We need a concrete spreader for precast plants that pour floor and wall slabs on pallets: an overhead bridge machine that takes concrete at one end of the hall, weighs it out over the forms and levels it with a beam. Today two men do this with a crane bucket and rakes. It should carry 6,000 kg (2.5 m³, stones to 32 mm), travel at 30 m/min both ways, and shut off strips no wider than 200 mm so window openings stay empty. The beam moves up and down at 30 mm/s and works with 140 strokes of 30 mm a minute. Finished thickness within 5 mm, please.

The first hall sets the interfaces. Column faces are 7.07 m apart, with column pairs 2.15 m behind the filling place and 2.5 and 18.5 m ahead of it. The floor beside the pallet stays free. The pallet is 4.3 x 16 m, 750 mm high, starts 3 m ahead and sits 0.55 m left of the hall's middle. The largest slab, 2.8 x 12 m and 200 mm thick, lies on the hall's middle from 3.75 m ahead, in 50 mm wide forms. A bucket crossing the hall drops a stream up to 2.2 x 1.5 m from 4.5 m above the floor. The columns allow 10 t for the empty machine without its tracks. Supply is 400 V three-phase, 40 A, and I'd like about 20 kW installed. It's wet, gritty and hosed down daily. The operator walks along with it, and it must stop before it reaches anyone on the pallet.

We'll build about twelve a year, as a mid-priced machine. We're a steel fabricator: our paint booth takes 6.5 m, and there's no money for moulds or press tools.

## Design

**What the slab and the hall ask for**

The largest slab holds 12 x 2.8 x 0.2 = 6.7 m³, so it takes three fills. The loaded machine weighs about 14 t: 8 t empty, by estimate, plus 6 t of concrete. The hard cases are a full hopper at one side of the bridge, a full hopper in the middle of the 16 m gap between columns, and the beam dragging in stiff concrete at its lowest position.

**Getting under the bucket**

The floor stays free, so the rails run on box beams bracketed to the columns, 6.0 m apart and 3.4 m up.

Girders laid on top of the end carriages are the simplest bridge. They would put the trolley's top at about 4.46 m and the hopper's collar above that, in the bucket's way. I hang both girders from the carriages on four posts instead. The trolley rail then lies 385 mm below the runway rail, and the funnel's rim comes to 4.02 m. The funnel is 3.2 x 2.6 m, which leaves 0.5 m or more round the stream.

**One narrow hopper on a trolley**

A fixed hopper as wide as the work needs no trolley. To cover 4 m in 150 mm steps it needs 27 gates. A hopper 1.8 m wide with 2.2 m of cross travel covers the same 4 m with twelve, and pours the slab in two strips. It holds 2.76 m³ up to the grate, less its liners and shafts.

One full-width flap would be cheaper still, but it can't leave a window empty. Each of the twelve gates has its own 40 mm cylinder. A 25° swing drops the flap by 275 x sin 25° = 116 mm at the wall. A common stop, set by two more cylinders, narrows the opening.

Above the gates a spiked roller feeds the concrete and an agitator keeps it moving. The spikes pass the liners at 38 mm and the paddles at about 36 mm, so a 32 mm stone passes there. The nine paddles are 200 mm wide at a pitch of 190 mm, which leaves 900 - 4 x 190 - 100 = 40 mm to the end walls. A pitch of 195 mm would leave 20 mm, where a stone could wedge. At 20 rpm, 4 kW gives 9,550 x 4 / 20 = 1,910 N m before losses. If one paddle takes the 2,700 N m peak at its tip, its 110 x 20 mm stem sees about 280 MPa, which 450 HB wear steel bears; its weld to the tube must still be worked out.

**Girders, runways and the sag between columns**

The girders are 250 x 450 x 10 mm box sections. Half the loaded trolley, 50 kN, taken as one force at mid-span, gives 50 x 5.57 / 4 = 70 kN m, or about 42 MPa.

With the hopper at its left limit, a wheel carries up to about 49 kN. Two such wheels in the 16 m gap bend the runway with 314 kN m. That is 57 MPa, plus about 12 from its own weight, against 355 at yield, but the runway sinks by about 17 mm. The rails therefore can't be the reference for slab thickness. A height sensor looks down at the pallet beside the blade, and the lift corrects.

**Wheels and travel drives**

Bridge and trolley share one wheel set: a 250 mm wheel of 42CrMo4, a C45 axle and two sealed roller bearings. A 49 kN point load between the bearings puts about 140 MPa in the 55 mm axle at its key seat.

The wheel groove has 6 mm of room on each side of the 50 mm rail. Side rollers with 1 mm of play steer one runway and one girder.

A 1.5 kW gearmotor gives 10.1 N m x 37 / 0.125 m = 3.0 kN, or 2.8 kN after losses. The bridge has two. Rolling takes about 1.4 kN and reaching 0.5 m/s in 2 s takes 3.5 kN, against 5.6 kN available. The trolley has one motor, with a cross shaft to the other side. Loaded, it weighs about 10 t and rolls with 1.0 kN, so 2.8 kN brings it to full speed in about 2.8 s.

**Weighing without side load**

The hopper stands on four 5 t cells, which see about 2.2 t each with a full load. Rods and stop screws hold it sideways with 1 mm of play, so they don't touch while it is weighed.

**Holding a beam down at pallet height**

The levelling unit hangs on the front girder. Hydraulic cylinders would need position control and could creep. Two self-locking screw jacks on one line shaft stay where they stop. 2,880 rpm through 2.8:1 and 4:1 on a 7 mm lead gives 30 mm/s.

Rollers 930 mm apart guide the two posts. If the bridge pushes with its rated 5.6 kN and the blade is at its lowest, each lower roller takes 5.6 x 2,950 / 930 / 2 = 8.9 kN on average, against 10 kN allowed. The slab's middle lies 0.54 m right of the lift's, so the right one takes 9.9 kN in a rigid frame and up to 15.6 kN in one that twists: the pull must be cut to 3.5 kN or the rollers enlarged. The drives' short peak of 8.4 kN would make the average 13 kN, so the control must limit their pull to 5.6 kN at most while the blade is down. No control program is in the model yet.

The blade's sole travels from 770 to 1,570 mm above the floor. The board is 3.97 m long and reaches across both edge forms through its whole stroke. An eccentric with 15 mm throw drives it, and rubber bushes keep most of its vibrators' shaking out of the lift.

**What a welding shop makes twelve times a year**

Plates are laser cut, sections sawn, shafts and hubs turned, and covers folded. Nothing needs a tool of its own. Most structure is S355, with S235 for light fittings and wear steel where concrete rubs hardest.

Fits are machined after welding: wheel seats in one set-up, gate knuckles with one bar through both end walls. Runway bays are 5.6 m long and the girder with its posts 5.75 m, so both fit the paint booth. The bays are welded together on site.

Gearmotors, jacks, bearings, cylinders, valves, load cells and controls are bought.

**Power, oil and people**

A conductor rail feeds the bridge, an energy chain feeds the trolley, and slack loops feed the hopper and the lift. A 4 kW, 160 bar power pack with an accumulator works the gates. Shutting all twelve takes 12 x 12.6 cm² x 10 cm = 1.5 l at once. A hand pump opens them after a power cut.

The desk hangs from the front girder beside the pallet, with its controls about 1.2 m up. Laser scanners look down ahead and behind.

**Putting it together and keeping it running**

Brackets and runways go up first, then carriages, girders and their drives. The trolley is built aside and lowered on, with its right cross beam left off. The hopper follows, complete with shafts and gates, and the beam closes the frame. Lift and screed come last.

Liners are plug welded so that they can be cut out. Two hatches with safety switches open the hopper for cleaning. The gate shaft pulls out endways.

**Check against the brief**

- Columns 7.07 m apart: met, 2 x (3,000 + 510 + 25) = 7,070 mm, with brackets at all three pairs.
- 6,000 kg and 2.5 m³: met, with 2.76 m³ gross to the grate, about 2.7 m³ net.
- 30 m/min both ways: met by the gearing, 1,420 / 37 x 0.785 m = 30.1 m/min.
- Strips up to 200 mm: met, 150 mm.
- 32 mm stones: to be tested. Spikes and paddles pass the liners at about 36 mm or more, and the end paddles pass the end walls at 40 mm.
- Lift speed and strokes: met, 30 mm/s and 140 strokes of 30 mm.
- Largest slab: met by outlet and board. The outlet doesn't reach the pallet's leftmost 0.54 m or its last 1.2 m.
- Thickness within 5 mm: to be tested. There is one height sensor, at the left, and the coupled jacks can't tilt the board if the runways sag unequally. A full hopper at the left sinks that side about 8 mm more, or 8 x 3.8 / 6 = 5 mm at the slab's far edge, 3.8 m from the sensor, so the control must park it in the hall's middle for levelling.
- Bucket at 4.5 m: met for the stream. The funnel's rim is at 4.02 m. The lift posts stand about 0.8 m clear of the stream's edge, but with the lift at its top they reach 4.6 m, where the bucket's own body could hit them. In the filling place the control must therefore keep the lift at least 0.2 m below its top, which would hold them to 4.4 m.
- Empty machine under 10 t: about 8 t by estimate, to be weighed.
- About 20 kW: met, with 19.8 kW of motors and lamp. 40 A: not shown. The sum gives 38 A, but on an assumed efficiency and power factor and without starting peaks, so it must be redone with the makers' currents. At 85% efficiency and a power factor of 0.8, all of them at full load would draw 42 A, and 34 A without the levelling unit's motors. The control must therefore keep those off while the spiked roller turns; levelling with the roller off draws 36 A. The 24 V supply can add 24 x 40 = 960 W, or 2 A, to either, which makes 36 + 2 = 38 A. Both currents must be measured.
- Stopping before a person: not met yet for someone walking towards it, and to be tested for someone standing. The front scanner should trip 1.75 m before the blade, or 0.9 m after taking off 0.85 m for an arm's reach, and stopping should take 0.35 m. In its 0.7 s or more, someone walking up at 1.6 m/s covers 1.1 m, so the scanner must look further ahead or the bridge go slower.
- Wet, gritty hall and daily hosing: seals and covers to be tested.
- Paint booth: met, 5.75 m. No moulds or press tools: met.
- Mid price: not costed.

design.py (build123d, millimetres) builds the pieces and their assembly, and ends with product, the parts list, where each made piece names the folder of its shop programs. Its other words: bodies: what moves as one, the first standing still; joins: how the copies of a body hold; joints: a tree, each at 0 in the pose drawn; stops: copies that meet at the end of a range; loops: pins that close a linkage; couples: gears, screws, belts and cables; springs: their two ends; cables: drawn only; order: each copy with the way it comes from, and how far; show: about six seconds of the product at work; stands: false if it is held, hung or bolted down; mounted: what a wall, door or bench holds; carries: the load of its use; yearly: how many are made in a year; spec: the ratings, loads, sizes and flows of such a product; drives: what moves each axis; tools: tool points with their payload; tolerances: datums, sizes and fits that matter, by piece. Part 1 of 7:

FILE: design.py
"""Bridge-type concrete spreader with a levelling beam, on its two runways.

x runs across the hall, y along the runways and z up. 

Bridge and trolley: 1,420 rpm through 37:1 on 250 mm wheels is 30 m/min; a wheel carries 49 kN at most.
Hopper: 2.8 m3 up to the grate, on four load cells; agitator 20 rpm, spiked roller 40 rpm, twelve gates of 150 mm.
Screed: 2,880 rpm through 2.8:1 and 4:1 on a 7 mm lead lifts it at 30 mm/s; the board makes 140 strokes of 30 mm a minute."""
import math
from collections import namedtuple
from functools import cache

from build123d import *


Section = namedtuple("Section", "w h wall")
Tube = namedtuple("Tube", "d wall")
Flat = namedtuple("Flat", "w h")
Plate = namedtuple("Plate", "w h t")
Key = namedtuple("Key", "shaft w h depth length")  # DIN 6885 A
Motor = namedtuple("Motor", "d length cowl")
FlangeUnit = namedtuple("FlangeUnit", "bore side pitch hole flange height ring pilot pilot_l", defaults=(0, 0))
Module = namedtuple("Module", "w h depth ways")
Rotor = namedtuple("Rotor", "z unit opening stub_from stub_to key")

# ---- Standard sizes
PITCH = {4: 0.7, 5: 0.8, 6: 1, 8: 1.25, 10: 1.5, 12: 1.75, 14: 2, 16: 2, 20: 2.5}
CLEAR = {4: 4.5, 5: 5.5, 6: 6.6, 8: 9, 10: 11, 12: 13.5, 14: 15.5, 16: 17.5, 20: 22}
HEX_HEAD = {6: (10, 4), 8: (13, 5.3), 10: (16, 6.4), 12: (18, 7.5), 14: (21, 8.8), 16: (24, 10), 20: (30, 12.5)}
CAP_HEAD = {4: 7, 5: 8.5, 6: 10, 8: 13, 10: 16, 12: 18, 16: 24, 20: 30}
FLANGE_HEAD = {10: (15, 9.2, 22.3), 12: (16, 11.5, 26.6), 16: (21, 14.4, 35), 20: (27, 17.1, 43)}
WASHER_T = 1.6
CLINCH_HOLE, CLINCH_SHANK, CLINCH_THREAD = 6.4, 1.4, 8.5
SLIP = 0.04  # comes off a shaft that slides into its hub
LEAD_IN = 1
EDGE_BREAK = 0.5  # ground on the open edges of the large plates, for hands and paint
COVER_BREAK = 0.3  # on the desk, and on the covers that are taken off by hand; drawn square

# ---- Runways
GAUGE = 6000
RAIL_TOP = 3400
RAIL = Flat(50, 30)  # bright flat, h11; its butt welds are ground flush
BAY, BAYS = 5600, 4  # welded together from lengths that fit the paint booth
RUNWAY_END = 2500
RUNWAY_MID = RUNWAY_END - BAYS * BAY / 2
TOP_FLANGE = Plate(480, BAY, 20)
BOTTOM_FLANGE = Plate(420, BAY, 15)
WEB = Plate(BAY, 685, 6)
WEB_PITCH = 400
DIAPHRAGM = Plate(WEB_PITCH - WEB.t, WEB.h, 6)
RUNWAY_TOP = RAIL_TOP - RAIL.h
WEB_Z = RUNWAY_TOP - TOP_FLANGE.t - WEB.h / 2
RUNWAY_BOTTOM = WEB_Z - WEB.h / 2 - BOTTOM_FLANGE.t
BRACKET_Y = (-18500, -2500, 2150)
BRACKET_ARM, BRACKET_REACH, BRACKET_TIP = Section(250, 350, 10), 520, -10
ANCHOR_PLATE, ANCHOR_HOLES = Plate(460, 420, 25), (370, 140, 2, 3)
BRACKET_CAP = Plate(240, 340, 8)
SEAT, SOLE, SEAT_HOLES = Plate(440, 420, 20), Plate(440, 420, 25), (240, 340)  # they reach under both webs
SEAT_ADJUST, PACKER_T, SEAT_WASHER = 20, 10, Plate(90, 60, 15)  # slots set the gauge, and packers the level
END_STOP, STOP_RIB = Plate(160, 240, 20), Plate(200, 200, 20)
CONDUCTOR, CONDUCTOR_X, CONDUCTOR_Z = Section(54, 88, 4), 270, 3564
HANGER_PITCH, HANGERS, HANGER_RISE = 1860, 12, 70
CONDUCTOR_BRACKET = Plate(130, 50, 6)
COLLECTOR_BOX, COLLECTOR_DROP, COLLECTOR_Y, TOW_HOLES = Plate(70, 56, 120), 84, 1250, (40, 0, 2, 1)

# ---- Wheel sets: bridge and trolley share all their pieces
BEAM = Section(200, 250, 10)
AXLE_DROP = 30  # under the middle of the beam
WHEEL_BOX, WHEEL_SLOT, SLOT_CORNER = 320, Flat(110, 292), 12
WHEEL_D, WHEEL_FLANGE_D, WHEEL_W, GROOVE, FLARE = 250, 280, 100, 62, 3
BEARING_BORE, BEARING_D, BEARING_W, BEARING_AT = 50, 90, 28, 67  # BS2-2210-2RS
JOURNAL_D = BEARING_BORE + 0.015  # k6
COLLAR_D = 62
SPIGOT_D, HOUSING_D, HOUSING_T, HOUSING_PCD = 110, 150, 10, 130
HOUSING_AT, SPOT_FACE_D, END_FLOAT = 99, 152, 0.4  # faced seats: the tube's own width has no part in the bearings' float
IDLE_END, STUB_FROM, STUB_TO = 108, 128, 272
WHEEL_KEY, STUB_KEY = Key(55, 16, 10, 6, 80), Key(40, 12, 8, 5, 125)
END_WASHER_D, END_WASHER_T, END_THREAD = 70, 8, 32
END_PLATE = Plate(BEAM.w, BEAM.h, 12)
SWEEP, SWEEP_HOLES = Plate(140, 86, 8), [(-45, -72), (45, -72)]
DOWEL_D, SWEEP_DOWELS = 8, [(-26, -72), (26, -72)]
SIDE_ROLLER, SIDE_STUD_D, SIDE_STUD_L, SIDE_PLAY = Flat(35, 18), 16, 32.5, 1  # KRE 35
SIDE_WASHER_T, SIDE_COLLAR = 3, Flat(20, 14)  # the collar is eccentric by 1 mm to set the play; drawn centred
SIDE_BRACKET, SIDE_HOLES = Plate(124, 40, 20), (RAIL.w + SIDE_ROLLER.w + 2 * SIDE_PLAY, 0, 2, 1)
SCRAPER, SCRAPER_HOLES, RAIL_CLEAR = Plate(84, 42, 5), (30, 0, 2, 1), 5
BUFFER_D, BUFFER_L = 100, 80
BUFFER_PAD_T = 20  # lets a buffer close by half its length before the side guide reaches the stop
TRAVEL_CASE, TRAVEL_OFFSET, TRAVEL_MOTOR = Plate(200, 325, 140), 125, Motor(176, 180, 110)
TORQUE_LUG, TORQUE_RISE, TORQUE_AT = Plate(110, 75, 20), 190, 70
TORQUE_BUSH_D, TORQUE_BUSH_L, TORQUE_BUSH_GAP = 40, 38, 3
COUPLING_HUB_D, COUPLING_D, COUPLING_T, COUPLING_PCD = 76, 160, 15, 130
DISC_T, DISC_SEAT, DISC_THREAD = 36, 22, 24  # an elastic disc at each end takes 2 degrees and 2 mm of length
CROSS_SHAFT = Tube(88.9, 5)

# ---- Bridge
AXLE_Z = RAIL_TOP + WHEEL_D / 2
CARRIAGE_Z = AXLE_Z + AXLE_DROP
WHEEL_Y = 1680
CARRIAGE_END = WHEEL_Y + WHEEL_BOX / 2
BUFFER_REACH = END_PLATE.t + BUFFER_PAD_T + BUFFER_L
BRIDGE_TRAVEL = 18000
BRIDGE_RANGE = [RUNWAY_MID - BRIDGE_TRAVEL / 2, RUNWAY_MID + BRIDGE_TRAVEL / 2]
JOINT_PAD, JOINT_FLANGE, JOINT_HOLES = Plate(420, 200, 25), Plate(420, 200, 15), (340, 48, 2, 4)
POST, POST_CAP, POST_FOOT = Section(150, 250, 10), Plate(204, 242, 8), Plate(129.6, 229.6, 8)
POST_X = GAUGE / 2 - BEAM.w / 2 - JOINT_PAD.t - JOINT_FLANGE.t - POST.w / 2
POST_L = 1085  # to the middle of its mitre
GIRDER, GIRDER_Y, GIRDER_BOTTOM = Section(250, 450, 10), 1300, 2520
GIRDER_L = 2 * POST_X - POST.w
GIRDER_Z, GIRDER_TOP = GIRDER_BOTTOM + GIRDER.h / 2, GIRDER_BOTTOM + GIRDER.h
GIRDER_FACE = GIRDER_Y + GIRDER.w / 2
RAIL_SOLE = Flat(200, 15)  # carries the trolley rail across to the girder's webs
RAIL_BED, TROLLEY_RAIL_L = GIRDER_TOP + RAIL_SOLE.h, GIRDER_L - 40
HAND_HOLE_D, HAND_HOLE_AT = 100, 250  # on both sides of each lift pad
DUCT, DUCT_TOP_LEG, DUCT_LIP, DUCT_SCREW = Section(80, 60, 2), 120, 16, 100
DUCT_L, DUCT_HOLES, SIDE_DUCT_L, RISER_L, DUCT_PITCH = 2870, (1200, 0, 3, 1), 2700, 870, GIRDER_Y
RISER_FLANGE, RISER_SCREW, RISER_HOLES = 30, -12, (120, 750)
SIDE_DUCT_X = POST_X - 35
LANE_PITCH = 18  # of the cables in a duct
TOW_ARM = Plate(205, 50, 8)
SENSOR, SENSOR_PAD, SENSOR_HOLES = Plate(40, 120, 40), Plate(50, 80, 10), [(0, -25), (0, 25)]
SENSOR_HEAD, SENSOR_GAP = 80, 10
# The first switch to reach a flag slows the travel to 6 m/min, which takes 0.3 m at most; the second stops it 70 mm before the buffers.
FLAG, FLAG_L, SWITCH_SPAN = Section(60, 40, 4), 420, 350
BRIDGE_SENSOR_Y, TROLLEY_SENSOR_X = 700, 1000
SCANNER, SCANNER_TILT, SCANNER_HOLES = Plate(110, 135, 112), 50, (60, 0, 2, 1)
REAR_SCANNER_X = 30 - GIRDER_L / 2  # at the girder's end, where it sees past the energy chain and its trough
SCANNER_LUG, SCANNER_REACH = Plate(140, 76, 8), 95
# The trolley's cables run in an energy chain behind the rear girder
DRAG_X, DRAG_Y, DRAG_Z, DRAG_R, DRAG_RESERVE = 0, 1550, 2555, 175, 100
DRAG_END, DRAG_WAY, DRAG_HOLES, DRAG_PLATE_T = Plate(186, 44, 50), Flat(130, 26), (158, 0, 2, 1), 10
TROUGH, TROUGH_L = Section(200, 65, 3), 1450

# ---- Cabinet
SHEET = 3
CABINET, CABINET_X, CABINET_Z, CABINET_LIP = Plate(1000, 850, 300), 2370, 2535, 35
CABINET_BAR, CABINET_BAR_L, CABINET_HOLES = Flat(50, 20), 800, (560, 720)
CABINET_Y = GIRDER_FACE + CABINET_BAR.h
LID_HOLES, LID_T, LID_RIM = (450, CABINET.h - 44, 3, 2), 2, 18
LID_FOAM, LID_SEAL = 5, 3.5  # free and squeezed
PANEL, PANEL_GAP = Plate(700, 780, 3), 15  # the gap is the height of the collar nuts that hold the shell
HINGE_D, HINGE_L, HINGE_PIN, HINGE_OFF, HINGE_Z, LID_PLAY = 14, 40, Flat(8, 25), 14, (-300, 300), 3
RESISTOR, RESISTOR_AT, RESISTOR_HOLES, RESISTOR_GLAND_X = Plate(175, 60, 30), [(200, 70), (200, 230)], (195, 0, 2, 1), 380
INVERTER, INVERTERS, INVERTER_PITCH, INVERTER_Z, INVERTER_HOLES = Plate(90, 240, 170), 5, 125, 200, (0, 260, 1, 2)
DIN_RAIL_L, DIN_RAIL_Z, DIN_HOLES = 660, (-70, -250), (630, 0, 2, 1)
MAIN_SWITCH, POWER_SUPPLY, PLC = Module(72, 90, 80, 4), Module(70, 125, 130, 4), Module(260, 100, 85, 16)
BREAKER, SAFETY_RELAY, WEIGHING_MODULE = Module(54, 90, 80, 3), Module(45, 100, 120, 4), Module(70, 100, 85, 6)
ISOLATOR, ISOLATOR_AT = Plate(72, 55, 80), (430, 110)
TERMINAL_STRIP, STARTER, STARTERS = Module(180, 60, 55, 18), Module(45, 120, 110, 3), 5
FEEDER_STRIP, CONTROL_STRIP = Module(94, 60, 55, 18), Module(84, 70, 65, 16)
VENT, VENT_CUT, VENT_Z, VENT_HOLES = Plate(255, 255, 5), 224, 280, (240, 240)
GLAND_D, GLAND_PITCH, GLAND_L = 25, 40, 28
DUCT_GLANDS = [(430 + GLAND_PITCH * i, -70 + GLAND_PITCH * j) for j in (0, 1) for i in (-1, 0, 1)]
LOOP_GLANDS = [(-x, z) for x, z in DUCT_GLANDS]
ROOF_GLANDS, FLOOR_GLAND = [(450, 110), (450, 170)], (-330, 200)
SMALL_GLAND_D, RESISTOR_GLANDS = 16, [(RESISTOR_GLAND_X, y) for _, y in RESISTOR_AT]

# ---- Control desk
ARM_X, ARM_Y = 2520, -1275
STOOL, STOOL_L, CABLE_WAY = Section(200, 150, 6), 115, 40
STOOL_WAY_Z = 60
STOOL_PLATE, ARM_HOLES, ARM_BORE = Plate(240, 180, 15), (150, 100), 60
ARM, ARM_RADIUS, ARM_BEND, ARM_RUNS = Tube(88.9, 5), 300, 20, (250, 390, 220)
ARM_TOP = GIRDER_BOTTOM - STOOL_L - 2 * STOOL_PLATE.t
ARM_SHIFT = 2 * ARM_RADIUS * (1 - math.cos(math.radians(ARM_BEND))) + ARM_RUNS[1] * math.sin(math.radians(ARM_BEND))
ARM_DROP = ARM_RUNS[0] + ARM_RUNS[2] + 2 * ARM_RADIUS * math.sin(math.radians(ARM_BEND)) + ARM_RUNS[1] * math.cos(math.radians(ARM_BEND))
DESK_COLLAR_D, DESK_COLLAR_L, DESK_SOCKET, DESK_PCD = 130, 115, 40, 100
DESK_W, DESK_H, DESK_BACK, DESK_BROW, DESK_SLOPE = 534, 280, 85, -85, 165
DESK_FRONT = DESK_BROW - DESK_SLOPE
DESK_PROFILE = [(DESK_FRONT, -DESK_H), (DESK_FRONT, -DESK_SLOPE), (DESK_BROW, 0), (DESK_BACK, 0), (DESK_BACK, -DESK_H)]
DESK_RIM, DESK_SCREW_X, DESK_SCREW_Z = 36, (-200, 200), 24
DISPLAY, DISPLAY_Y, DISPLAY_HOLES = Plate(190, 136, 34), 32, (212, 100)
SCREEN_AREA = Flat(154, 86)  # 7 inch
DESK_BLOCK, DESK_BLOCK_Z, DESK_BLOCK_HOLES, DESK_WAYS = Plate(300, 44, 30), -190, (324, 0, 2, 1), (12, 24, 24, 2)
TERMINAL_BAR = Plate(344, 24, 8)
BUTTON_D, BUTTON_DEPTH = 22, 45
BUTTONS, JOYSTICKS, STOP_BUTTON = [(x, -62) for x in range(-100, 101, 40)], [(-175, -40), (175, -40)], (-205, 55)

# ---- Trolley
TROLLEY_AXLE_Z = RAIL_BED + RAIL.h + WHEEL_D / 2
TROLLEY_Z = TROLLEY_AXLE_Z + AXLE_DROP
TROLLEY_TOP = TROLLEY_Z + BEAM.h / 2
TROLLEY_WHEEL_X, TROLLEY_NOSE = (-578, 1898), 200
TROLLEY_BEAM_X = TROLLEY_WHEEL_X[0] + WHEEL_BOX / 2
TROLLEY_BEAM_L = TROLLEY_WHEEL_X[1] - TROLLEY_WHEEL_X[0] - WHEEL_BOX
TROLLEY_ENDS = (TROLLEY_WHEEL_X[0] - WHEEL_BOX / 2 - TROLLEY_NOSE, TROLLEY_WHEEL_X[1] + WHEEL_BOX / 2)
TROLLEY_RANGE = [-GIRDER_L / 2 - TROLLEY_ENDS[0] + BUFFER_REACH, GIRDER_L / 2 - TROLLEY_ENDS[1] - BUFFER_REACH]
TROLLEY_INSIDE = GIRDER_Y - BEAM.w / 2
CROSS_BEAM, CROSS_BEAM_X = Section(120, 200, 8), (-838, 1650)
CROSS_PLATE, CROSS_HOLES, ACCESS_D = Plate(160, 230, 25), (100, 80, 2, 3), 32
EYE, EYE_BORE, EYE_Y = Plate(140, 110, 20), 70, GIRDER_Y + 55
PACK, PACK_X, PACK_Y, PACK_HOLES = Plate(600, 360, 260), 400, 980, (680, 260)
PACK_ARM, PACK_ARM_L, PACK_Z = Section(80, 80, 8), 410, 3140
LARGE_BOX, SMALL_BOX, BOX_EAR = Plate(400, 200, 120), Plate(140, 80, 70), 12
BOX_PAD, SMALL_PAD, TROLLEY_BOX_X, SCREED_BOX_Z = Plate(450, 100, 10), Plate(190, 50, 10), 450, 2590

# ---- Weighing frame
HOPPER_X, HOPPER_W = 400, 1800
CELL_X = 640
CELL_PAD, CELL_BASE_HOLES = Plate(230, 146, 15), (180, 100)
CELL_SHOE, CELL_TOP_HOLES = Plate(120, 200, 12), (70, 150)
CELL_H = 123
COLLAR = Section(80, 140, 8)
COLLAR_BOTTOM = TROLLEY_TOP + CELL_PAD.t + CELL_H + CELL_SHOE.t
CHECK_BLOCK, CHECK_L, CHECK_X = Section(80, 80, 8), 120, (850, 1030)
CHECK_NUT_H, CHECK_PLAY, CHECK_WAY = 16, 1, 22  # the rod and its two locked nuts stand clear of the hopper while it is weighed
CHECK_RISE = (COLLAR_BOTTOM - TROLLEY_TOP) / 2
CHECK_LUG, CHECK_LUG_AT = Flat(120, 20), 55  # its screw stops the hopper when the bridge brakes

# ---- Hopper: (y, z) from the axis of the roller
PAYLOAD = 6000  # kg: 2.5 m3 of concrete
ROLLER_Z = 1450
HOPPER_PROFILE = [(105, -186), (190, -50), (190, 150), (575, 1750), (575, 2140)]
MOUTH_Y, MOUTH_Z = HOPPER_PROFILE[-1]
WALL_T, WALL_BEND, END_WALL_T = 6, 15, 10
FUNNEL, WING_RISE, FUNNEL_RISE = Plate(3200, 2600, 4), 190, 430
WING_RUN, FUNNEL_RUN = (FUNNEL.w - HOPPER_W) / 2, FUNNEL.h / 2 - MOUTH_Y
WING_Y = MOUTH_Y + FUNNEL_RUN * WING_RISE / FUNNEL_RISE
FUNNEL_SLANT, EDGE_TUBE, EDGE_CAP = math.hypot(FUNNEL_RUN, FUNNEL_RISE), Section(60, 60, 4), Plate(55, 55, 5)
FUNNEL_Z = MOUTH_Z + FUNNEL.t * FUNNEL_RUN / math.hypot(FUNNEL_RUN, FUNNEL_RISE)
END_WALL_TOP = FUNNEL_Z - FUNNEL.t * WING_RUN / math.hypot(WING_RUN, WING_RISE)
END_WALL = [(-590, END_WALL_TOP), (-590, 650), (-350, 50), (-350, -280), (-290, -340), (225, -340), (225, 10), (345, 110),
            (345, 410), (445, 410), (730, 630), (730, 970), (590, 1110), (590, END_WALL_TOP)]
WALL_X = HOPPER_W / 2 + END_WALL_T
RIB, RIB_AT, THROAT_RIB_AT = Section(80, 80, 5), (260, 925, 1420), 150  # up the sloping wall, and up the throat
HATCH_AT, HATCH_OPENING, HATCH, HATCH_HOLES = (-450, 590), Flat(500, 300), Plate(580, 380, 6), (260, 340, 3, 2)
HATCH_FRAME_T, HATCH_FOAM, HATCH_SEAL = 15, 3, 2  # the gasket, free and squeezed
HANDLE_D, HANDLE, HANDLE_BEND, HANDLES = 12, Flat(160, 60), 20, (260, 0, 2, 1)
HOOK, HOOK_TIP, HOOK_AT, HOOKS, HATCH_EAR = Plate(14, 45, 8), 12, 220, (320, 0, 2, 1), Flat(50, 60)
HATCH_SWITCH, HATCH_MAGNET, SWITCH_HOLES, SWITCH_SEAT, SWITCH_GAP = Plate(25, 88, 21), Plate(25, 88, 13), (0, 70, 1, 2), 5.5, 5
LINER_T, LINER_BEND, LINER_TOP, PLUG_WELD_D = 4, 16, 1590, 20
PLUG_WELD_X, PLUG_WELD_AT = (340, 0, 5, 1), (100, 360, 820, 1050, 1300, 1500)
VIBRATOR_AT, HOPPER_VIBRATOR, BOARD_VIBRATOR = sum(RIB_AT[1:]) / 2, Motor(140, 170, 65), Motor(104, 130, 50)
VIBRATOR_PAD, VIBRATOR_BEAM = Plate(170, 230, 15), Section(200, 80, 6)
LIP, LIP_AT, LIP_SCREW_AT, LIP_HOLES = Plate(HOPPER_W - 2, 96, 10), -26, 50, (340, 0, 6, 1)
LIP_BAR, SEAL_BAR, BULB = Flat(64, 5), Flat(36, 5), Tube(34, 8)
GRATE_BAR, GRATE_BARS, GRATE_Z, GRATE_LEDGE = Plate(1130, 60, 10), 7, 1950, Flat(50, 15)
GRATE_ROD_D, GRATE_RODS, GRATE_W, GRATE_TAB = 16, (125, 0, 9, 1), HOPPER_W - 20, Plate(50, 36, 8)
GRATE_TAB_X, LEDGE_Y = (GRATE_W - GRATE_TAB.w) / 2 - GRATE_BAR.t, MOUTH_Y - GRATE_LEDGE.w / 2
TIE_BAR, TIE_AT = Section(50, 50, 4), (-310, -225)
LAMP, LAMP_X, LAMP_Z, LAMP_HOLES, LAMP_BRACKET = Plate(1580, 100, 95), 50, -40, [(-440, -68), (440, -68)], Plate(40, 190, 8)
HOPPER_BOX_AT = (-450, 860)

# ---- Spiked roller and agitator
ROLLER = Rotor(0, FlangeUnit(60, 195, 160, 16, 15, 48, 65, 135, 12), 340, 1038, 1148, Key(55, 16, 10, 6, 100))  # UCFC 212
AGITATOR = Rotor(550, FlangeUnit(80, 240, 200, 20, 18, 58, 83, 170, 16), 490, 1158, 1342, Key(60, 18, 11, 7, 160))  # UCFC 216
ROTOR_TUBE, ROTOR_L = Tube(110, 10), 1760  # precision tube, EN 10305-1
PLUG_D, PLUG_IN, PLUG_OUT, SHRINK = 94, 70, 14, 0.05
STAR_D, STAR_ROOT_D, STAR_T, SPIKES, STARS, STAR_PITCH = 290, 170, 12, 8, 18, 100  # 38 mm from the liners, for 32 mm stones
PADDLE, PADDLE_STEM, PADDLE_R, PADDLES, PADDLE_PITCH = Plate(200, 70, 20), 110, 238, 9, 190  # 40 mm from the end walls
ROTOR_PLATE_T, ROTOR_PLATE_RIM = 20, 36
SEAL_RIM, SEAL_W, SEAL_GLAND_T, DRAIN_GAP, DRAIN_D = 10, 16, 22, 16, 12
UNIT_X = WALL_X + ROTOR_PLATE_T + SEAL_GLAND_T + DRAIN_GAP
RING_WALL, RING_AT, GRUB_INSET = 9, 3, 8
AGITATOR_CASE, AGITATOR_MOTOR = Plate(260, 580, 180), Motor(220, 290, 130)
TORQUE_POST_D, TORQUE_POST_AT, TORQUE_EAR, TORQUE_FOOT_D, TORQUE_FOOT_T = 70, (170, 360), 25, 200, 20
ROLLER_DRIVE_AT, ROLLER_FLANGE_D, ROLLER_PCD, ROLLER_NECK_D = (560, 800), 300, 265, 130
ROLLER_CASE_L, ROLLER_MOTOR = 270, Motor(200, 250, 110)
CHAIN_PITCH, TEETH, SPROCKET_W, SPROCKET_TIP = 25.4, 21, 16, 91  # 16B-1
SPROCKET_R = CHAIN_PITCH / 2 / math.sin(math.pi / TEETH)
CHAIN_SPAN, CHAIN_TAKE_UP = math.hypot(*ROLLER_DRIVE_AT), 13
GUARD_T, CHAIN_GUARD_R, CHAIN_GUARD_X, CHAIN_GUARD_DEPTH = 2, 120, 1178, 116
CHAIN_BACK_X = CHAIN_GUARD_X - CHAIN_GUARD_DEPTH - GUARD_T
GUARD_POST_D, GUARD_POSTS, GUARD_SPACER, SPROCKET_HUB_D = 25, (290, 0, 2, 1), Tube(20, 4), 110

# ---- Gates
GATES, GATE_PITCH, GATE_SWING, STOP_SWING = 12, 150, 25, 17
GATE_AT, GATE_SHAFT_D = (170, -220), 40
KNUCKLE_T, KNUCKLE_RIB, KNUCKLE_BUSH_D = 15, 30, 44
GATE_HUB_D, GATE_HUB_L, GATE_NECK = 70, GATE_PITCH - KNUCKLE_T - 2, Flat(60, 6)
V_RING_W, NIPPLE_ANGLE, SHAFT_TAPER, SHAFT_THREAD = 7.3, 60, Flat(0.5, 5), 20
GATE_BUSH_D, GATE_BUSH_L = 46, 40
FLAP, FLAP_RELIEF = Plate(GATE_PITCH - 2, 255, 10), 2
LEVER_R, LEVER_T, LEVER_EYE, LEVER_RIB = 230, 15, 24, [(-280, -45), (-200, -115), (30, -95)]
LEVER_REACH, LEVER_RISE = LEVER_R * math.cos(math.radians(GATE_SWING / 2)), LEVER_R * math.sin(math.radians(GATE_SWING / 2))
PIN_D, FORK, FORK_SLOT = 16, Flat(40, 40), Flat(20, 32)  # each eye has 2.5 mm of room on both sides
SWIVEL_D, SWIVEL_W = 30, 14  # GE 16
CYLINDER_Y, CYLINDER_Z, CYLINDER_PORTS = GATE_AT[0] + LEVER_REACH, 150, (55, 235)
CYLINDER_STROKE, STOP_STROKE, PISTON_L = 100, 70, 50
# Twelve cylinders stalled at 160 bar bend the beam with 55 kN m, or 225 MPa.
ANCHOR_BEAM, ANCHOR_AT, ANCHOR_L, ANCHOR_CAP = Section(100, 200, 10), (395, 310), 2020, Plate(90, 190, 5)
GATE_UNIT, GATE_UNIT_TILT = FlangeUnit(40, 100, 144, 14, 14, 36, 48), 65  # UCFL 208
STOP_HUB_X, STOP_HUB_L, STOP_ARM_X, STOP_PIN_X, STOP_PIN_D = 962, 55, 967, 1004, 10
STOP_BAR = Section(60, 160, 6)
STOP_BAR_AT = (140, LEVER_EYE + STOP_BAR.h / 2)
ANGLE_SENSOR, ANGLE_HOLES = Plate(30, 60, 20), (0, 45, 1, 2)
MANIFOLD, VALVE_PITCH, MANIFOLD_HOLES = Plate(700, 80, 100), 50, (740, 40)
PUMP_X, PUMP_HOLES = -560, (170, 0, 2, 1)

# ---- Screed lift: x from its middle, y from the plane of the posts
LIFT_X, LIFT_Y = -540, -1640
LIFT_RANGE, LIFT_OVERRUN = [-750, 50], 15  # the lower stop holds the blade 20 mm over the bare table; the switch acts before each stop
SQUARE, SQUARE_CAP = Section(100, 100, 6), Plate(94, 94, 5)
JACK_X, UPRIGHT_X = 600, 610
LIFT_PAD, LIFT_FLANGE, LIFT_HOLES = Plate(230, 380, 25), Plate(230, 380, 15), (165, 300)
UPRIGHT_Z = (2630, 3935)
NUT_TUBE, NUT_PLATE, NUT_Z, NUT_HOLES, NUT_CAP = Section(100, 150, 8), Plate(100, 150, 20), 3190, (64, 112), Plate(94, 144, 5)
NUT_FLANGE_T, NUT_L, CUFF_D, CUFF_L, BELLOWS_D, FOLDS = 16, 130, 80, 20, 112, 36
BELLOWS_ROOT_D, BELLOWS_T, CUFF_STRETCH, CLIP = 66, 2, 1, Flat(12, 0.8)
FRAME_BAR, FRAME_BAR_Z, LEG_BAR_Z = Section(60, 100, 5), 3430, 2005
FRAME_EYE, FRAME_EYE_X, FRAME_BAR_Y = Plate(80, 70, 15), 490, -20
GUIDE_Z, GUIDE_PLATE, GUIDE_HOLES, GUIDE_RING_D, GUIDE_RING = (2790, 3720), Plate(80, 120, 15), (50, 90), 62.5, (30, 50)
GUIDE_BRACKET, GUIDE_BRACKET_Y = Plate(200, 140, 15), 55
GUIDE_X = UPRIGHT_X + SQUARE.w / 2 + GUIDE_BRACKET.t
LIFT_POST_X, LIFT_POST_Z, CHANNEL = 790, (2430, 4545), Section(87, 40, 12)
LIFT_FLAG_X, LIFT_FLAG_L = LIFT_POST_X - 30, 150
LIFT_STOP, LIFT_STOP_HOLES = Plate(60, 40, 20), (28, 0, 2, 1)
LIFT_STOP_Z = [z + side * (GUIDE_RING_D + LIFT_STOP.h) / 2 - travel for side, z, travel in zip((-1, 1), GUIDE_Z, LIFT_RANGE[::-1])]
DECK, DECK_TOP, DECK_TONGUE = Plate(1350, 200, 15), 2540, Flat(200, 295)
CHEEK_T, CHEEK_BOTTOM, CHEEK_FLAT, GUSSET_X, GUSSET_TOP = 10, 2370, 560, (690, 715), 2750
LEG_X, LEG_BOTTOM = 410, 1935
LEG_COVER, LEG_COVER_Z, LEG_COVER_HOLES, LEG_PORT_D = Plate(76, 180, 5), 2060, (48, 110), 40
JACK, JACK_HOLES, JACK_NECK, FOOT_T = Plate(120, 140, 120), (90, 166), 150, 15
WORM_AT, WORM_D, WORM_STUB, JACK_RATIO = (-45, 75), 20, 35, 4
SPINDLE_D, SPINDLE_LEAD, SPINDLE_TOP = 40, 7, 3870  # Tr 40 x 7
LIFT_CASE, LIFT_CASE_X, LIFT_OFFSET, LIFT_CASE_HOLES = Plate(150, 275, 160), 100, 125, (110, 320)
LIFT_MOTOR = Motor(146, 160, 110)

# ---- Screed
MOUNT_D, MOUNT_L, MOUNT_Z = 75, 35, (1980, 2290)
MOUNT_BORE, MOUNT_W, MOUNT_GAP, MOUNT_BAR_D, MOUNT_SPIGOT_D, MOUNT_THREAD = 55, 60, 5, 40, 68, 38
HANGER_X, HANGER_TOP = LEG_X + SQUARE.w + MOUNT_L, 2335
HANGER_FLAG_GAP = 15  # the flag on the right hanger drops out of its switch's range when the mounts tear
CARRIER, CARRIER_L, CARRIER_Z, CARRIER_CAP = Section(160, 160, 6), 2380, 1810, Plate(160, 160, 10)
CARRIER_TOP, CARRIER_BOTTOM = CARRIER_Z + CARRIER.h / 2, CARRIER_Z - CARRIER.h / 2
CARRIER_END = CARRIER_L / 2 + CARRIER_CAP.t
OUTRIGGER_L, OUTRIGGER_Z = (530, 245), 1790
END_POST_Z, FEELER_PLATE_T = (1660, 1970), 12
END_POST_X = -CARRIER_END - OUTRIGGER_L[0] - FRAME_BAR.w / 2
FEELER_AT, FEELER_TUBE, FEELER_L = (-80, 230), Tube(76.1, 3.2), 500
FEELER_BANDS, BAND_EYE_AT = (60, 220), 45
WEIGHT_D, WEIGHT_L, WEIGHT_X = 190, 400, 925
CONDUIT, CONDUIT_Z = Section(80, 80, 6), 2180
BOARD, BOARD_L, BOARD_X, BOARD_BOTTOM = Section(200, 100, 5), 3970, 35, 1520
BLADE_T, BLADE_PROFILE = 6, [(-160, 36), (-105, 6), (105, 6), (160, 36)]
SPINE = Flat(170, 12)
BOARD_TOP = BOARD_BOTTOM + BLADE_T + BOARD.h
SPINE_TOP = BOARD_TOP + SPINE.h
SLIDE_X, SLIDE_BLOCK, SLIDE_HOLES, SLIDE_BORES = 1090, Plate(144, 80, 50), (0, 28, 1, 2), (84, 0, 2, 1)
SLIDE_Z = SPINE_TOP + SLIDE_BLOCK.h / 2
SLIDE_PIN_D, SLIDE_BUSH_D, SLIDE_GAP, SLIDE_LUG_T = 30, 36, 84, 15
SLIDE_PIN_L, SLIDE_LUG_W, SLIDE_LUG_DROP = SLIDE_GAP + 2 * SLIDE_LUG_T, 150, 30
PIN_WASHER_D, PIN_WASHER_T = 40, 5
SHELF, SHELF_X, SHELF_Y, SHELF_VIBRATOR_Y = Plate(140, 330, 12), 1490, 95, 165
SHELF_RIB, SHELF_RIB_TOE, SHELF_RIBS = Plate(150, 100, 8), 12, (120, 0, 2, 1)
THROW, CRANK_X, CRANK_RISE = 15, -850, 90  # drive under the guard
DRIVE_PLATE, DRIVE_PLATE_AT, GUARD_SCREW_X = Plate(470, 286, 15), (-960, 7), (-180, 180)
CRANK_Z = CARRIER_TOP + DRIVE_PLATE.t + CRANK_RISE
WORM_CASE, WORM_CASE_Y, WORM_CASE_HOLES, WORM_RISE = Plate(170, 210, 120), -20, (120, 146), 70
STROKE_MOTOR, CRANK_KEY = Motor(160, 210, 90), Key(25, 8, 7, 4, 22)
ECCENTRIC_Y, ECCENTRIC_L = 96, 30
ROD_BEARING_BORE, ROD_BEARING_D, ROD_BEARING_W = 65, 100, 18  # 6013-2RS
SHEAVE_D, ROD_SEAT_D, ROD_SHOULDER_D = ROD_BEARING_BORE + 0.01, ROD_BEARING_D - 0.01, ROD_BEARING_D - 6  # k5, K7
ROD_L, ROD_T, ROD_Y, WRIST_D, WRIST_BUSH_D, WRIST_L = SLIDE_X + CRANK_X, 20, 106, 20, 24, 25
ROD_RIM = 15
DRIVE_LUG = Plate(110, CRANK_Z + THROW - BOARD_TOP, 20)
DRIVE_FOOT = [(160, 0), (160, 20), (40, 110)]  # half of its outline, behind the slide
GUARD_X, GUARD_TOP, GUARD_NOTCH = (-1300, -725), 2290, Flat(105, 60)

# ---- What it works on
TABLE, TABLE_AT, TABLE_DECK, TABLE_LEGS = Plate(4300, 16000, 750), (-550, -11000), 300, (3300, 3000, 2, 6)
SLAB, SLAB_AT, EDGE_FORM = Plate(2800, 12000, 200), (550, 1250), 50

# DIN6921 bolts lock by their ribbed flange; the other screws on hopper and screed, which shake, go in with thread locker.
SCREWS = {
    "Seat bolt": ("ISO4017", 20, 65), "Hanger screw": ("ISO4017", 8, 20), "Tow screw": ("ISO4017", 6, 20),
    "Housing screw": ("ISO4017", 10, 20), "Sweep screw": ("ISO4017", 10, 20), "End screw": ("DIN6921", 16, 35),
    "Torque bolt": ("DIN6921", 16, 65), "Coupling bolt": ("DIN6921", 12, 30), "Joint bolt": ("ISO4017", 20, 35),
    "Duct screw": ("ISO4017", 8, 12), "Sensor screw": ("ISO4762", 5, 16), "Cabinet stud": ("ISO4026", 10, 50),
    "Lid screw": ("ISO4762", 5, 14), "Panel screw": ("ISO4762", 5, 12), "Arm bolt": ("ISO4017", 12, 30),
    "Desk bolt": ("ISO4017", 8, 16), "Floor screw": ("ISO4762", 5, 10), "Display screw": ("ISO4762", 5, 12),
    "Cross beam screw": ("ISO4762", 16, 30), "Pack bolt": ("ISO4017", 8, 16), "Box screw": ("ISO4762", 6, 12),
    "Cell bolt": ("ISO4017", 12, 25), "Shoe bolt": ("ISO4017", 12, 25), "Check rod": ("ISO4017", 16, 300),
    "Hatch screw": ("DIN6921", 10, 20), "Vibrator bolt": ("DIN6921", 12, 25),
    "Lip screw": ("ISO4017", 6, 20), "Grate screw": ("DIN6921", 10, 20), "Lamp screw": ("ISO4017", 6, 12),
    "Plate screw": ("ISO4017", 8, 30), "Roller bearing bolt": ("ISO4762", 16, 80),
    "Agitator bearing bolt": ("ISO4762", 20, 90), "Grub screw": ("ISO4026", 10, 10), "Purge plug": ("ISO4026", 8, 10),
    "Torque post bolt": ("DIN6921", 20, 50), "Flange bolt": ("DIN6921", 12, 25), "Chain guard screw": ("ISO4762", 10, 130),
    "Gate bearing bolt": ("ISO4017", 14, 45), "Manifold bolt": ("ISO4017", 8, 20), "Lift bolt": ("ISO4017", 20, 35),
    "Guide screw": ("ISO4017", 10, 30), "Jack nut screw": ("ISO4762", 8, 30), "Deck bolt": ("ISO4762", 10, 25),
    "Mount screw": ("ISO4762", 20, 100), "Slide bolt": ("DIN6921", 10, 90), "Pin screw": ("DIN6921", 10, 20),
    "Shelf bolt": ("DIN6921", 10, 20), "Worm case bolt": ("ISO4762", 10, 25), "Guard screw": ("ISO4017", 6, 12),
    "Scraper screw": ("ISO4017", 6, 16), "Vent screw": ("ISO4762", 5, 12), "Terminal screw": ("ISO4762", 4, 10),
    "Rail screw": ("ISO4762", 5, 8), "Lift stop screw": ("ISO4762", 10, 30), "Rod screw": ("ISO4017", 6, 12),
    "Disc screw": ("ISO4762", 12, 35), "Check screw": ("ISO4017", 16, 50), "Leg cover screw": ("ISO4017", 8, 12),
    "Switch screw": ("ISO4762", 4, 10), "Resistor screw": ("ISO4762", 5, 12), "Scanner screw": ("ISO4762", 5, 16), "Chain end screw": ("ISO4762", 6, 20),
}


# ================================================================ Frames, patterns and common features
X, Y, Z = Vector(1, 0, 0), Vector(0, 1, 0), Vector(0, 0, 1)
SIDES = (-1, 1)
ON_BASE = (Align.CENTER, Align.CENTER, Align.MIN)
HALF_TURN, FLIP = Rot(0, 0, 180), Rot(0, 180, 0)


def at(x=0, y=0, z=0, up=Z, right=None):
    """A frame with its z axis along up; where that is level, its y axis points to the roof."""
    if right is None:
        right = X if abs(up.normalized().Z) > 0.999 else Z.cross(up)
    return Plane((x, y, z), x_dir=right, z_dir=up).location


def grid(step_x, step_y, count_x=2, count_y=2):
    return [((i - (count_x - 1) / 2) * step_x, (j - (count_y - 1) / 2) * step_y) for i in range(count_x) for j in range(count_y)]


def polar(radius, degrees):
    return radius * math.cos(math.radians(degrees)), radius * math.sin(math.radians(degrees))


def bolt_circle(d, count=4):
    return [polar(d / 2, (k + 0.5) * 360 / count) for k in range(count)]


def spots(points, z=0, up=Z):
    return [at(x, y, z, up) for x, y in points]


def within(frames, *inner):
    """Each of the inner places in each of the frames."""
    return [frame * place for frame in frames for place in inner]


def hollow(section):
    """Hollow section to EN 10219."""
    with BuildSketch() as sketch:
        RectangleRounded(section.w, section.h, 2 * section.wall)
        RectangleRounded(section.w - 2 * section.wall, section.h - 2 * section.wall, section.wall, mode=Mode.SUBTRACT)
    return sketch.sketch


def annulus(d, bore):
    with BuildSketch() as sketch:
        Circle(d / 2)
        Circle(bore / 2, mode=Mode.SUBTRACT)
    return sketch.sketch


def rounded(w, h, radius):
    with BuildSketch() as sketch:
        RectangleRounded(w, h, radius) if radius else Rectangle(w, h)
    return sketch.sketch


def oval(length, width):
    with BuildSketch() as sketch:
        SlotOverall(length, width)
    return sketch.sketch


def hexagon(across_flats):
    with BuildSketch() as sketch:
        RegularPolygon(across_flats / 2, 6, major_radius=False)
    return sketch.sketch


def outline(points):
    with BuildSketch() as sketch:
        Polygon(*points, align=None)
    return sketch.sketch


def symmetric(half):
    """An outline from its right half."""
    return outline(half + [(-x, y) for x, y in reversed(half)])


def link(radius, far_radius, length):
    """Two eyes, the far one on +x, joined by their tangents."""
    lean = math.degrees(math.acos((radius - far_radius) / length))
    (x0, y0), (x1, y1) = polar(radius, lean), polar(far_radius, lean)
    with BuildSketch() as sketch:
        with BuildLine():
            ThreePointArc((x0, y0), (-radius, 0), (x0, -y0))
            Line((x0, -y0), (length + x1, -y1))
            ThreePointArc((length + x1, -y1), (length + far_radius, 0), (length + x1, y1))
            Line((length + x1, y1), (x0, y0))
        make_face()
    return sketch.sketch


def lug(radius, base, height):
    """An eye at the origin on a straight foot that lies height below it."""
    touch = math.degrees(math.acos(radius / math.hypot(base / 2, height)) - math.atan2(height, base / 2))
    x, y = polar(radius, touch)
    with BuildSketch() as sketch:
        with BuildLine():
            Polyline((-x, y), (-base / 2, -height), (base / 2, -height), (x, y))
            ThreePointArc((x, y), (0, radius), (-x, y))
        make_face()
    return sketch.sketch


def turned(outside, inside=(), edge=LEAD_IN):
    """Half section about z from steps (diameter, from, to) in rising z; every outer corner has a lead-in."""
    corners = lambda steps: [Vector(d / 2, z) for d, *ends in steps for z in ends]
    points = corners(outside) + corners(inside or [(0, outside[0][1], outside[-1][2])])[::-1]
    profile = []
    for before, point, after in zip(points[-1:] + points, points, points[1:] + points[:1]):
        back, on = (before - point).normalized(), (after - point).normalized()
        profile += [point + back * edge, point + on * edge] if edge and point.X and on.cross(back).Z > 0 else [point]
    return Plane.XZ * outline([(p.X, p.Y) for p in profile])


def folded(points, t, radius):
    """Section of a folded sheet: one face runs through the points, and the metal lies to their right."""
    face = [Vector(*p) for p in points]
    normals = [(b - a).normalized().cross(Z) for a, b in zip(face, face[1:])]
    pairs = list(zip(normals[:1] + normals, normals + normals[-1:]))
    back = [p + (a + b) * (t / (1 + a.dot(b))) for p, (a, b) in zip(face, pairs)]
    with BuildSketch() as sketch:
        Polygon(*[(p.X, p.Y) for p in face + back[::-1]], align=None)
        for near, far, (a, b) in list(zip(face, back, pairs))[1:-1]:
            inner, outer = (near, far) if a.cross(b).Z > 0 else (far, near)
            fillet(sketch.vertices().sort_by_distance(inner)[0], radius)
            fillet(sketch.vertices().sort_by_distance(outer)[0], radius + t)
    return sketch.sketch


def bosses(frames, d, height, mode=Mode.ADD):
    with Locations(*frames):
        Cylinder(d / 2, height, align=ON_BASE, mode=mode)


def blocks(frames, w, h, height, mode=Mode.ADD):
    with Locations(*frames):
        Box(w, h, height, align=ON_BASE, mode=mode)


def holes(frames, d, depth):
    """Holes along the z axis of each frame."""
    bosses(frames, d, depth, Mode.SUBTRACT)


def blind_threads(frames, d, depth):
    holes(frames, d, depth)
    holes(frames, round(d - PITCH[d], 1), depth + 3 * PITCH[d])


def key_place(key, z=0):
    """The floor of a key seat on the +x side of a shaft along z."""
    return at(key.shaft / 2 - key.depth, 0, z, X, Z)


def key_seat(key, z):
    extrude(key_place(key, z) * oval(key.length, key.w), key.h, mode=Mode.SUBTRACT)


def keyway_top(key):
    return key.shaft / 2 - key.depth + key.h + 0.3


def keyway(key, start, end):
    blocks([at(keyway_top(key) / 2, 0, start)], keyway_top(key), key.w, end - start, Mode.SUBTRACT)


def hollow_bar(section, length):
    with BuildPart() as part:
        extrude(hollow(section), length)
    return part.part


def round_tube(tube, length):
    with BuildPart() as part:
        extrude(annulus(tube.d, tube.d - 2 * tube.wall), length)
    return part.part


def flat_bar(flat, length):
    with BuildPart() as part:
        Box(flat.w, flat.h, length, align=ON_BASE)
    return part.part


def round_bar(d, length, thread=0, depth=0):
    with BuildPart() as part:
        Cylinder(d / 2, length, align=ON_BASE)
        if thread:
            blind_threads([at(z=length, up=-Z)], thread, depth)
    return part.part


def all_round(plate):
    """The edges of a plate's outline, on both faces."""
    return ShapeList(edge for face in plate.faces().filter_by(Plane.XY) for edge in face.outer_wire().edges())


def along_top(plate):
    """Those of its side at +y."""
    return all_round(plate).group_by(Axis.Y)[-1]


def cut_plate(sketch, t, *patterns, broken=None):
    """A plate with patterns of holes, each (points, diameter); broken: picks the edges that are chamfered."""
    with BuildPart() as part:
        extrude(sketch, t)
        if broken:
            chamfer(broken(part), EDGE_BREAK)
        for points, d in patterns:
            holes(spots(points), d, t)
    return part.part


def square_plate(size, corner=0, *patterns, broken=None):
    return cut_plate(rounded(size.w, size.h, corner), size.t, *patterns, broken=broken)


def sleeve(d, bore, length, edge=0.5):
    with BuildPart() as part:
        revolve(turned([(d, 0, length)], [(bore, 0, length)], edge), Axis.Z)
    return part.part


CENTRE = [(0, 0)]


# ================================================================ Standard parts
@cache
def make_screw(standard, d, length):
    with BuildPart() as part:
        Cylinder(d / 2, length, align=(Align.CENTER, Align.CENTER, Align.MAX))
        chamfer(part.edges().sort_by(Axis.Z)[0], 0.6)
        if standard == "ISO4017":
            extrude(hexagon(HEX_HEAD[d][0]), HEX_HEAD[d][1])
        elif standard == "DIN6921":
            flats, height, flange = FLANGE_HEAD[d]
            extrude(hexagon(flats), height)
            Cylinder(flange / 2, 0.2 * d, align=ON_BASE)
        elif standard == "ISO4762":
            Cylinder(CAP_HEAD[d] / 2, d, align=ON_BASE)
            extrude(at(z=d) * hexagon(0.8 * d), -0.55 * d, mode=Mode.SUBTRACT)
        else:
            extrude(hexagon(d / 2), -0.4 * length, mode=Mode.SUBTRACT)
    return part.part


def nut(d, across_flats, height):
    return cut_plate(hexagon(across_flats), height, (CENTRE, d))


def make_plate_washer():
    return cut_plate(annulus(16, 8.4), WASHER_T)


def make_clinch_nut():
    """Closed at its far end; z = 0 is the sheet's inner face."""
    with BuildPart() as part:
        revolve(turned([(CLINCH_HOLE + 0.04, -CLINCH_SHANK, 0), (8.7, 0, 2), (6.2, 2, 11.2)], edge=0), Axis.Z)
        holes([at(z=-CLINCH_SHANK)], 5, CLINCH_THREAD)
    return part.part


EARTH_LUG = at(30, 0, 16, X)


def make_earth_boss():
    """Weld-on boss with its screw and cable lug."""
    with BuildPart() as part:
        revolve(turned([(34, 0, 4), (18, 4, 16)], edge=0.5), Axis.Z)
        extrude(hexagon(HEX_HEAD[8][0]), 16 + HEX_HEAD[8][1])
        bosses([EARTH_LUG * FLIP], 8, 22)
    return part.part


def make_cable_saddle():
    """Eye that cables along x are tied in."""
    with BuildPart() as part:
        extrude(at(z=14, up=X) * hollow(Section(56, 28, 2)), 12, both=True)
    return part.part


def make_wide_washer():
    return cut_plate(annulus(18, 6.4), WASHER_T)


def make_grommet():
    with BuildPart() as part:
        wall = STOOL.wall
        revolve(turned([(CABLE_WAY + 5, -wall - 3, -wall), (CABLE_WAY, -wall, 0), (CABLE_WAY + 8, 0, 3)], [(CABLE_WAY - 14, -wall - 3, 3)]), Axis.Z)
    return part.part


def parallel_key(key):
    return cut_plate(oval(key.length - 0.2, key.w - 0.02), key.h)


def race(bore, d, width, play=0.0):
    """Steps of the face between the rings of a bearing; the rollers count to the inner ring."""
    land, track = bore + 0.35 * (d - bore) + play, bore + 0.7 * (d - bore) + play
    return [(land, 0, 4 - play / 2), (track, 4 - play / 2, width - 4 + play / 2), (land, width - 4 + play / 2, width)]


def inner_ring(bore, d, width):
    with BuildPart() as part:
        revolve(turned(race(bore, d, width), [(bore, 0, width)], 0.5), Axis.Z)
    return part.part


def outer_ring(bore, d, width):
    with BuildPart() as part:
        revolve(turned([(d, 0, width)], race(bore, d, width, 0.1), 0.5), Axis.Z)
    return part.part


def motor_gland(motor, side):
    """Where the cable enters the terminal box, which sits on the +y side of the motor."""
    return at(side * 68, motor.d / 2 + 22, motor.length / 2, side * X)


def motor_frame(motor):
    """Finned frame of a three-phase motor, with end shields and terminal box."""
    with BuildPart() as part:
        with BuildSketch():
            Circle(motor.d / 2 - 12)
            with PolarLocations(motor.d / 2 - 8, 20):
                Rectangle(15, 4)
        extrude(amount=motor.length)
        bosses([at(), at(z=motor.length - 16)], motor.d, 16)
        extrude(at(0, motor.d / 2 - 30, motor.length / 2, Y) * rounded(100, 100, 10), 75)
        bosses([motor_gland(motor, side) * FLIP for side in SIDES], 26, 20)
    return part.part


def motor_cowl(motor):
    """Fan cowl with its grille; on a brake motor the brake lies under it."""
    with BuildPart() as part:
        Cylinder(motor.d / 2 + 1, motor.cowl, align=ON_BASE)
        fillet(part.edges().sort_by(Axis.Z)[-1], 14)
        with Locations((0, 0, motor.cowl)), PolarLocations(motor.d / 4 + 9, 12):
            Box(motor.d / 2 - 52, 8, 12, mode=Mode.SUBTRACT)
    return part.part


def hollow_shaft(key, length):
    with BuildPart() as part:
        d = key.shaft + 25
        revolve(turned([(d, 0, 30), (d + 30, 30, length - 30), (d, length - 30, length)], [(key.shaft, 0, length)]), Axis.Z)
        keyway(key, 0, length)
    return part.part


def hollow_shaft_room(key, length):
    d = key.shaft + 25.1
    revolve(turned([(d, 0, 29.95), (d + 30, 29.95, length - 29.95), (d, length - 29.95, length)], edge=0), Axis.Z, mode=Mode.SUBTRACT)


def vibrator_holes(size):
    return grid(size.length - 50, size.d + 36)


def vibrator_gland(size):
    return at(45, 0, size.d + 28, X)


def vibrator(size, bolt):
    """Unbalance motor along x on its foot, with a cover over the weights at each end."""
    with BuildPart() as part:
        axis_z = size.d / 2 + 14
        bosses([at(-size.length / 2 - size.cowl, 0, axis_z, X)], size.d - 8, size.length + 2 * size.cowl)
        fillet(part.edges().filter_by(GeomType.CIRCLE), 20)
        for x in (-size.length / 2, -7, size.length / 2 - 14):
            extrude(at(x, 0, axis_z, X) * rounded(size.d, size.d, 24), 14)
        extrude(rounded(size.length, size.d + 66, 10), bolt)
        blocks([at()], size.length - 30, size.d / 2, axis_z)
        blocks([at(z=axis_z)], 60, 60, size.d / 2 + 28)
        bosses([vibrator_gland(size) * FLIP], 18, 16)
        holes(spots(vibrator_holes(size)), CLEAR[bolt], bolt)
    return part.part


def box_holes(size):
    return grid(size.w + 2 * BOX_EAR, 0, 2, 1)


def box_glands(size, side):
    return [at(x, side * (size.h / 2 + 22), size.t / 2, side * Y) for x, _ in grid(GLAND_PITCH, 0, (size.w - 20) // GLAND_PITCH, 1)]

def junction_box(size):
    with BuildPart() as part:
        extrude(rounded(size.w, size.h, 8), size.t - 15)
        extrude(at(z=size.t - 15) * rounded(size.w + 4, size.h + 4, 10), 15)
        extrude(rounded(size.w + 4 * BOX_EAR, 30, 5), 4)
        holes(spots(box_holes(size)), CLEAR[6], 4)
        bosses([gland * FLIP for side in SIDES for gland in box_glands(size, side)], 26, 24)
    return part.part


# ================================================================ Runways
def make_top_flange():
    return square_plate(TOP_FLANGE, broken=all_round)


def make_bottom_flange():
    return square_plate(BOTTOM_FLANGE, broken=all_round)


def make_runway_web():
    return square_plate(WEB)


def make_diaphragm():
    with BuildPart() as part:
        Box(*DIAPHRAGM, align=ON_BASE)
        chamfer(part.edges().filter_by(Axis.Z), 30)  # clears the neck welds
    return part.part


def make_runway_rail():
    return flat_bar(RAIL, BAY)


def make_sole_plate():
    return square_plate(SOLE, 10, (grid(*SEAT_HOLES), 20))


def make_end_stop():
    """Stands astride the rail."""
    with BuildPart() as part:
        extrude(symmetric([(40, 0), (END_STOP.w / 2, 80), (END_STOP.w / 2, END_STOP.h - 20), (END_STOP.w / 2 - 20, END_STOP.h)]), END_STOP.t)
        blocks([at(0, RAIL.h / 2)], RAIL.w + 1, RAIL.h, END_STOP.t, Mode.SUBTRACT)
    return part.part


def make_stop_rib():
    return cut_plate(outline([(0, 0), (STOP_RIB.w, 0), (STOP_RIB.w, 25), (25, STOP_RIB.h), (0, STOP_RIB.h)]), STOP_RIB.t)


def make_anchor_plate():
    return square_plate(ANCHOR_PLATE, 10, (grid(*ANCHOR_HOLES), 26), (CENTRE, 26), broken=all_round)  # for M24 anchors in the column; vent


def make_bracket_arm():
    return hollow_bar(BRACKET_ARM, BRACKET_REACH)


def make_bracket_cap():
    return square_plate(BRACKET_CAP, 15)


def slotted_seat(t):
    with BuildPart() as part:
        with BuildSketch():
            RectangleRounded(SEAT.w, SEAT.h, 10)
            with GridLocations(*SEAT_HOLES, 2, 2):
                SlotCenterToCenter(2 * SEAT_ADJUST, CLEAR[20], mode=Mode.SUBTRACT)
        extrude(amount=t)
    return part.part


def make_bracket_seat():
    return slotted_seat(SEAT.t)


def make_seat_packer():
    """A thicker or thinner one levels the rail on site."""
    return slotted_seat(PACKER_T)


def make_seat_washer():
    """Covers the whole slot."""
    return square_plate(SEAT_WASHER, 5, (CENTRE, 21))


def make_conductor_bracket():
    reach, width, t = CONDUCTOR_BRACKET
    foot = RUNWAY_TOP + t - CONDUCTOR_Z - HANGER_RISE
    with BuildPart() as part:
        extrude(folded([(reach - width, foot), (reach, foot), (reach, 0), (-25, 0)], t, 2 * t), width / 2, both=True)
        holes([at(up=Y)], CLEAR[8], t)
    return part.part


def make_conductor_rail():
    """Enclosed conductor rail along z, slotted below, with its hangers."""
    with BuildPart() as part:
        with BuildSketch():
            Rectangle(CONDUCTOR.w, CONDUCTOR.h)
            Rectangle(CONDUCTOR.w - 2 * CONDUCTOR.wall, CONDUCTOR.h - 2 * CONDUCTOR.wall, mode=Mode.SUBTRACT)
            with Locations((0, -CONDUCTOR.h / 2)):
                Rectangle(14, 20, mode=Mode.SUBTRACT)
        extrude(amount=(HANGERS - 1) * HANGER_PITCH / 2 + 200, both=True)
        hangers = [at(0, HANGER_RISE, z, -Y) for z, _ in grid(HANGER_PITCH, 0, HANGERS, 1)]
        blocks(hangers, 40, 40, HANGER_RISE - CONDUCTOR.h / 2)
        holes(hangers, 8, 20)
    return part.part


def make_collector():
    with BuildPart() as part:
        Box(CONDUCTOR.w - 2 * CONDUCTOR.wall - 0.4, CONDUCTOR.h - 2 * CONDUCTOR.wall - 0.4, 200)
        blocks([at(up=-Y)], 10, 80, COLLECTOR_DROP)
        box = at(0, -COLLECTOR_DROP, COLLECTOR_BOX.t / 2, -Z)
        blocks([box], *COLLECTOR_BOX)
        holes(within([box], *spots(grid(*TOW_HOLES))), 6, 16)
    return part.part


def make_tow_arm():
    offset = CONDUCTOR_X - BEAM.w / 2 - TOW_ARM.w / 2
    return square_plate(TOW_ARM, 0, ([(offset + x, y) for x, y in grid(*TOW_HOLES)], CLEAR[6]))


def make_limit_flag():
    return hollow_bar(FLAG, FLAG_L)


def make_lift_flag():
    return hollow_bar(FLAG, LIFT_FLAG_L)


def make_sensor_pad():
    return square_plate(SENSOR_PAD, 4, (SENSOR_HOLES, 5))


SENSOR_GLAND = at(0, SENSOR.h - SENSOR_HEAD + 15, SENSOR.t / 2, Y)
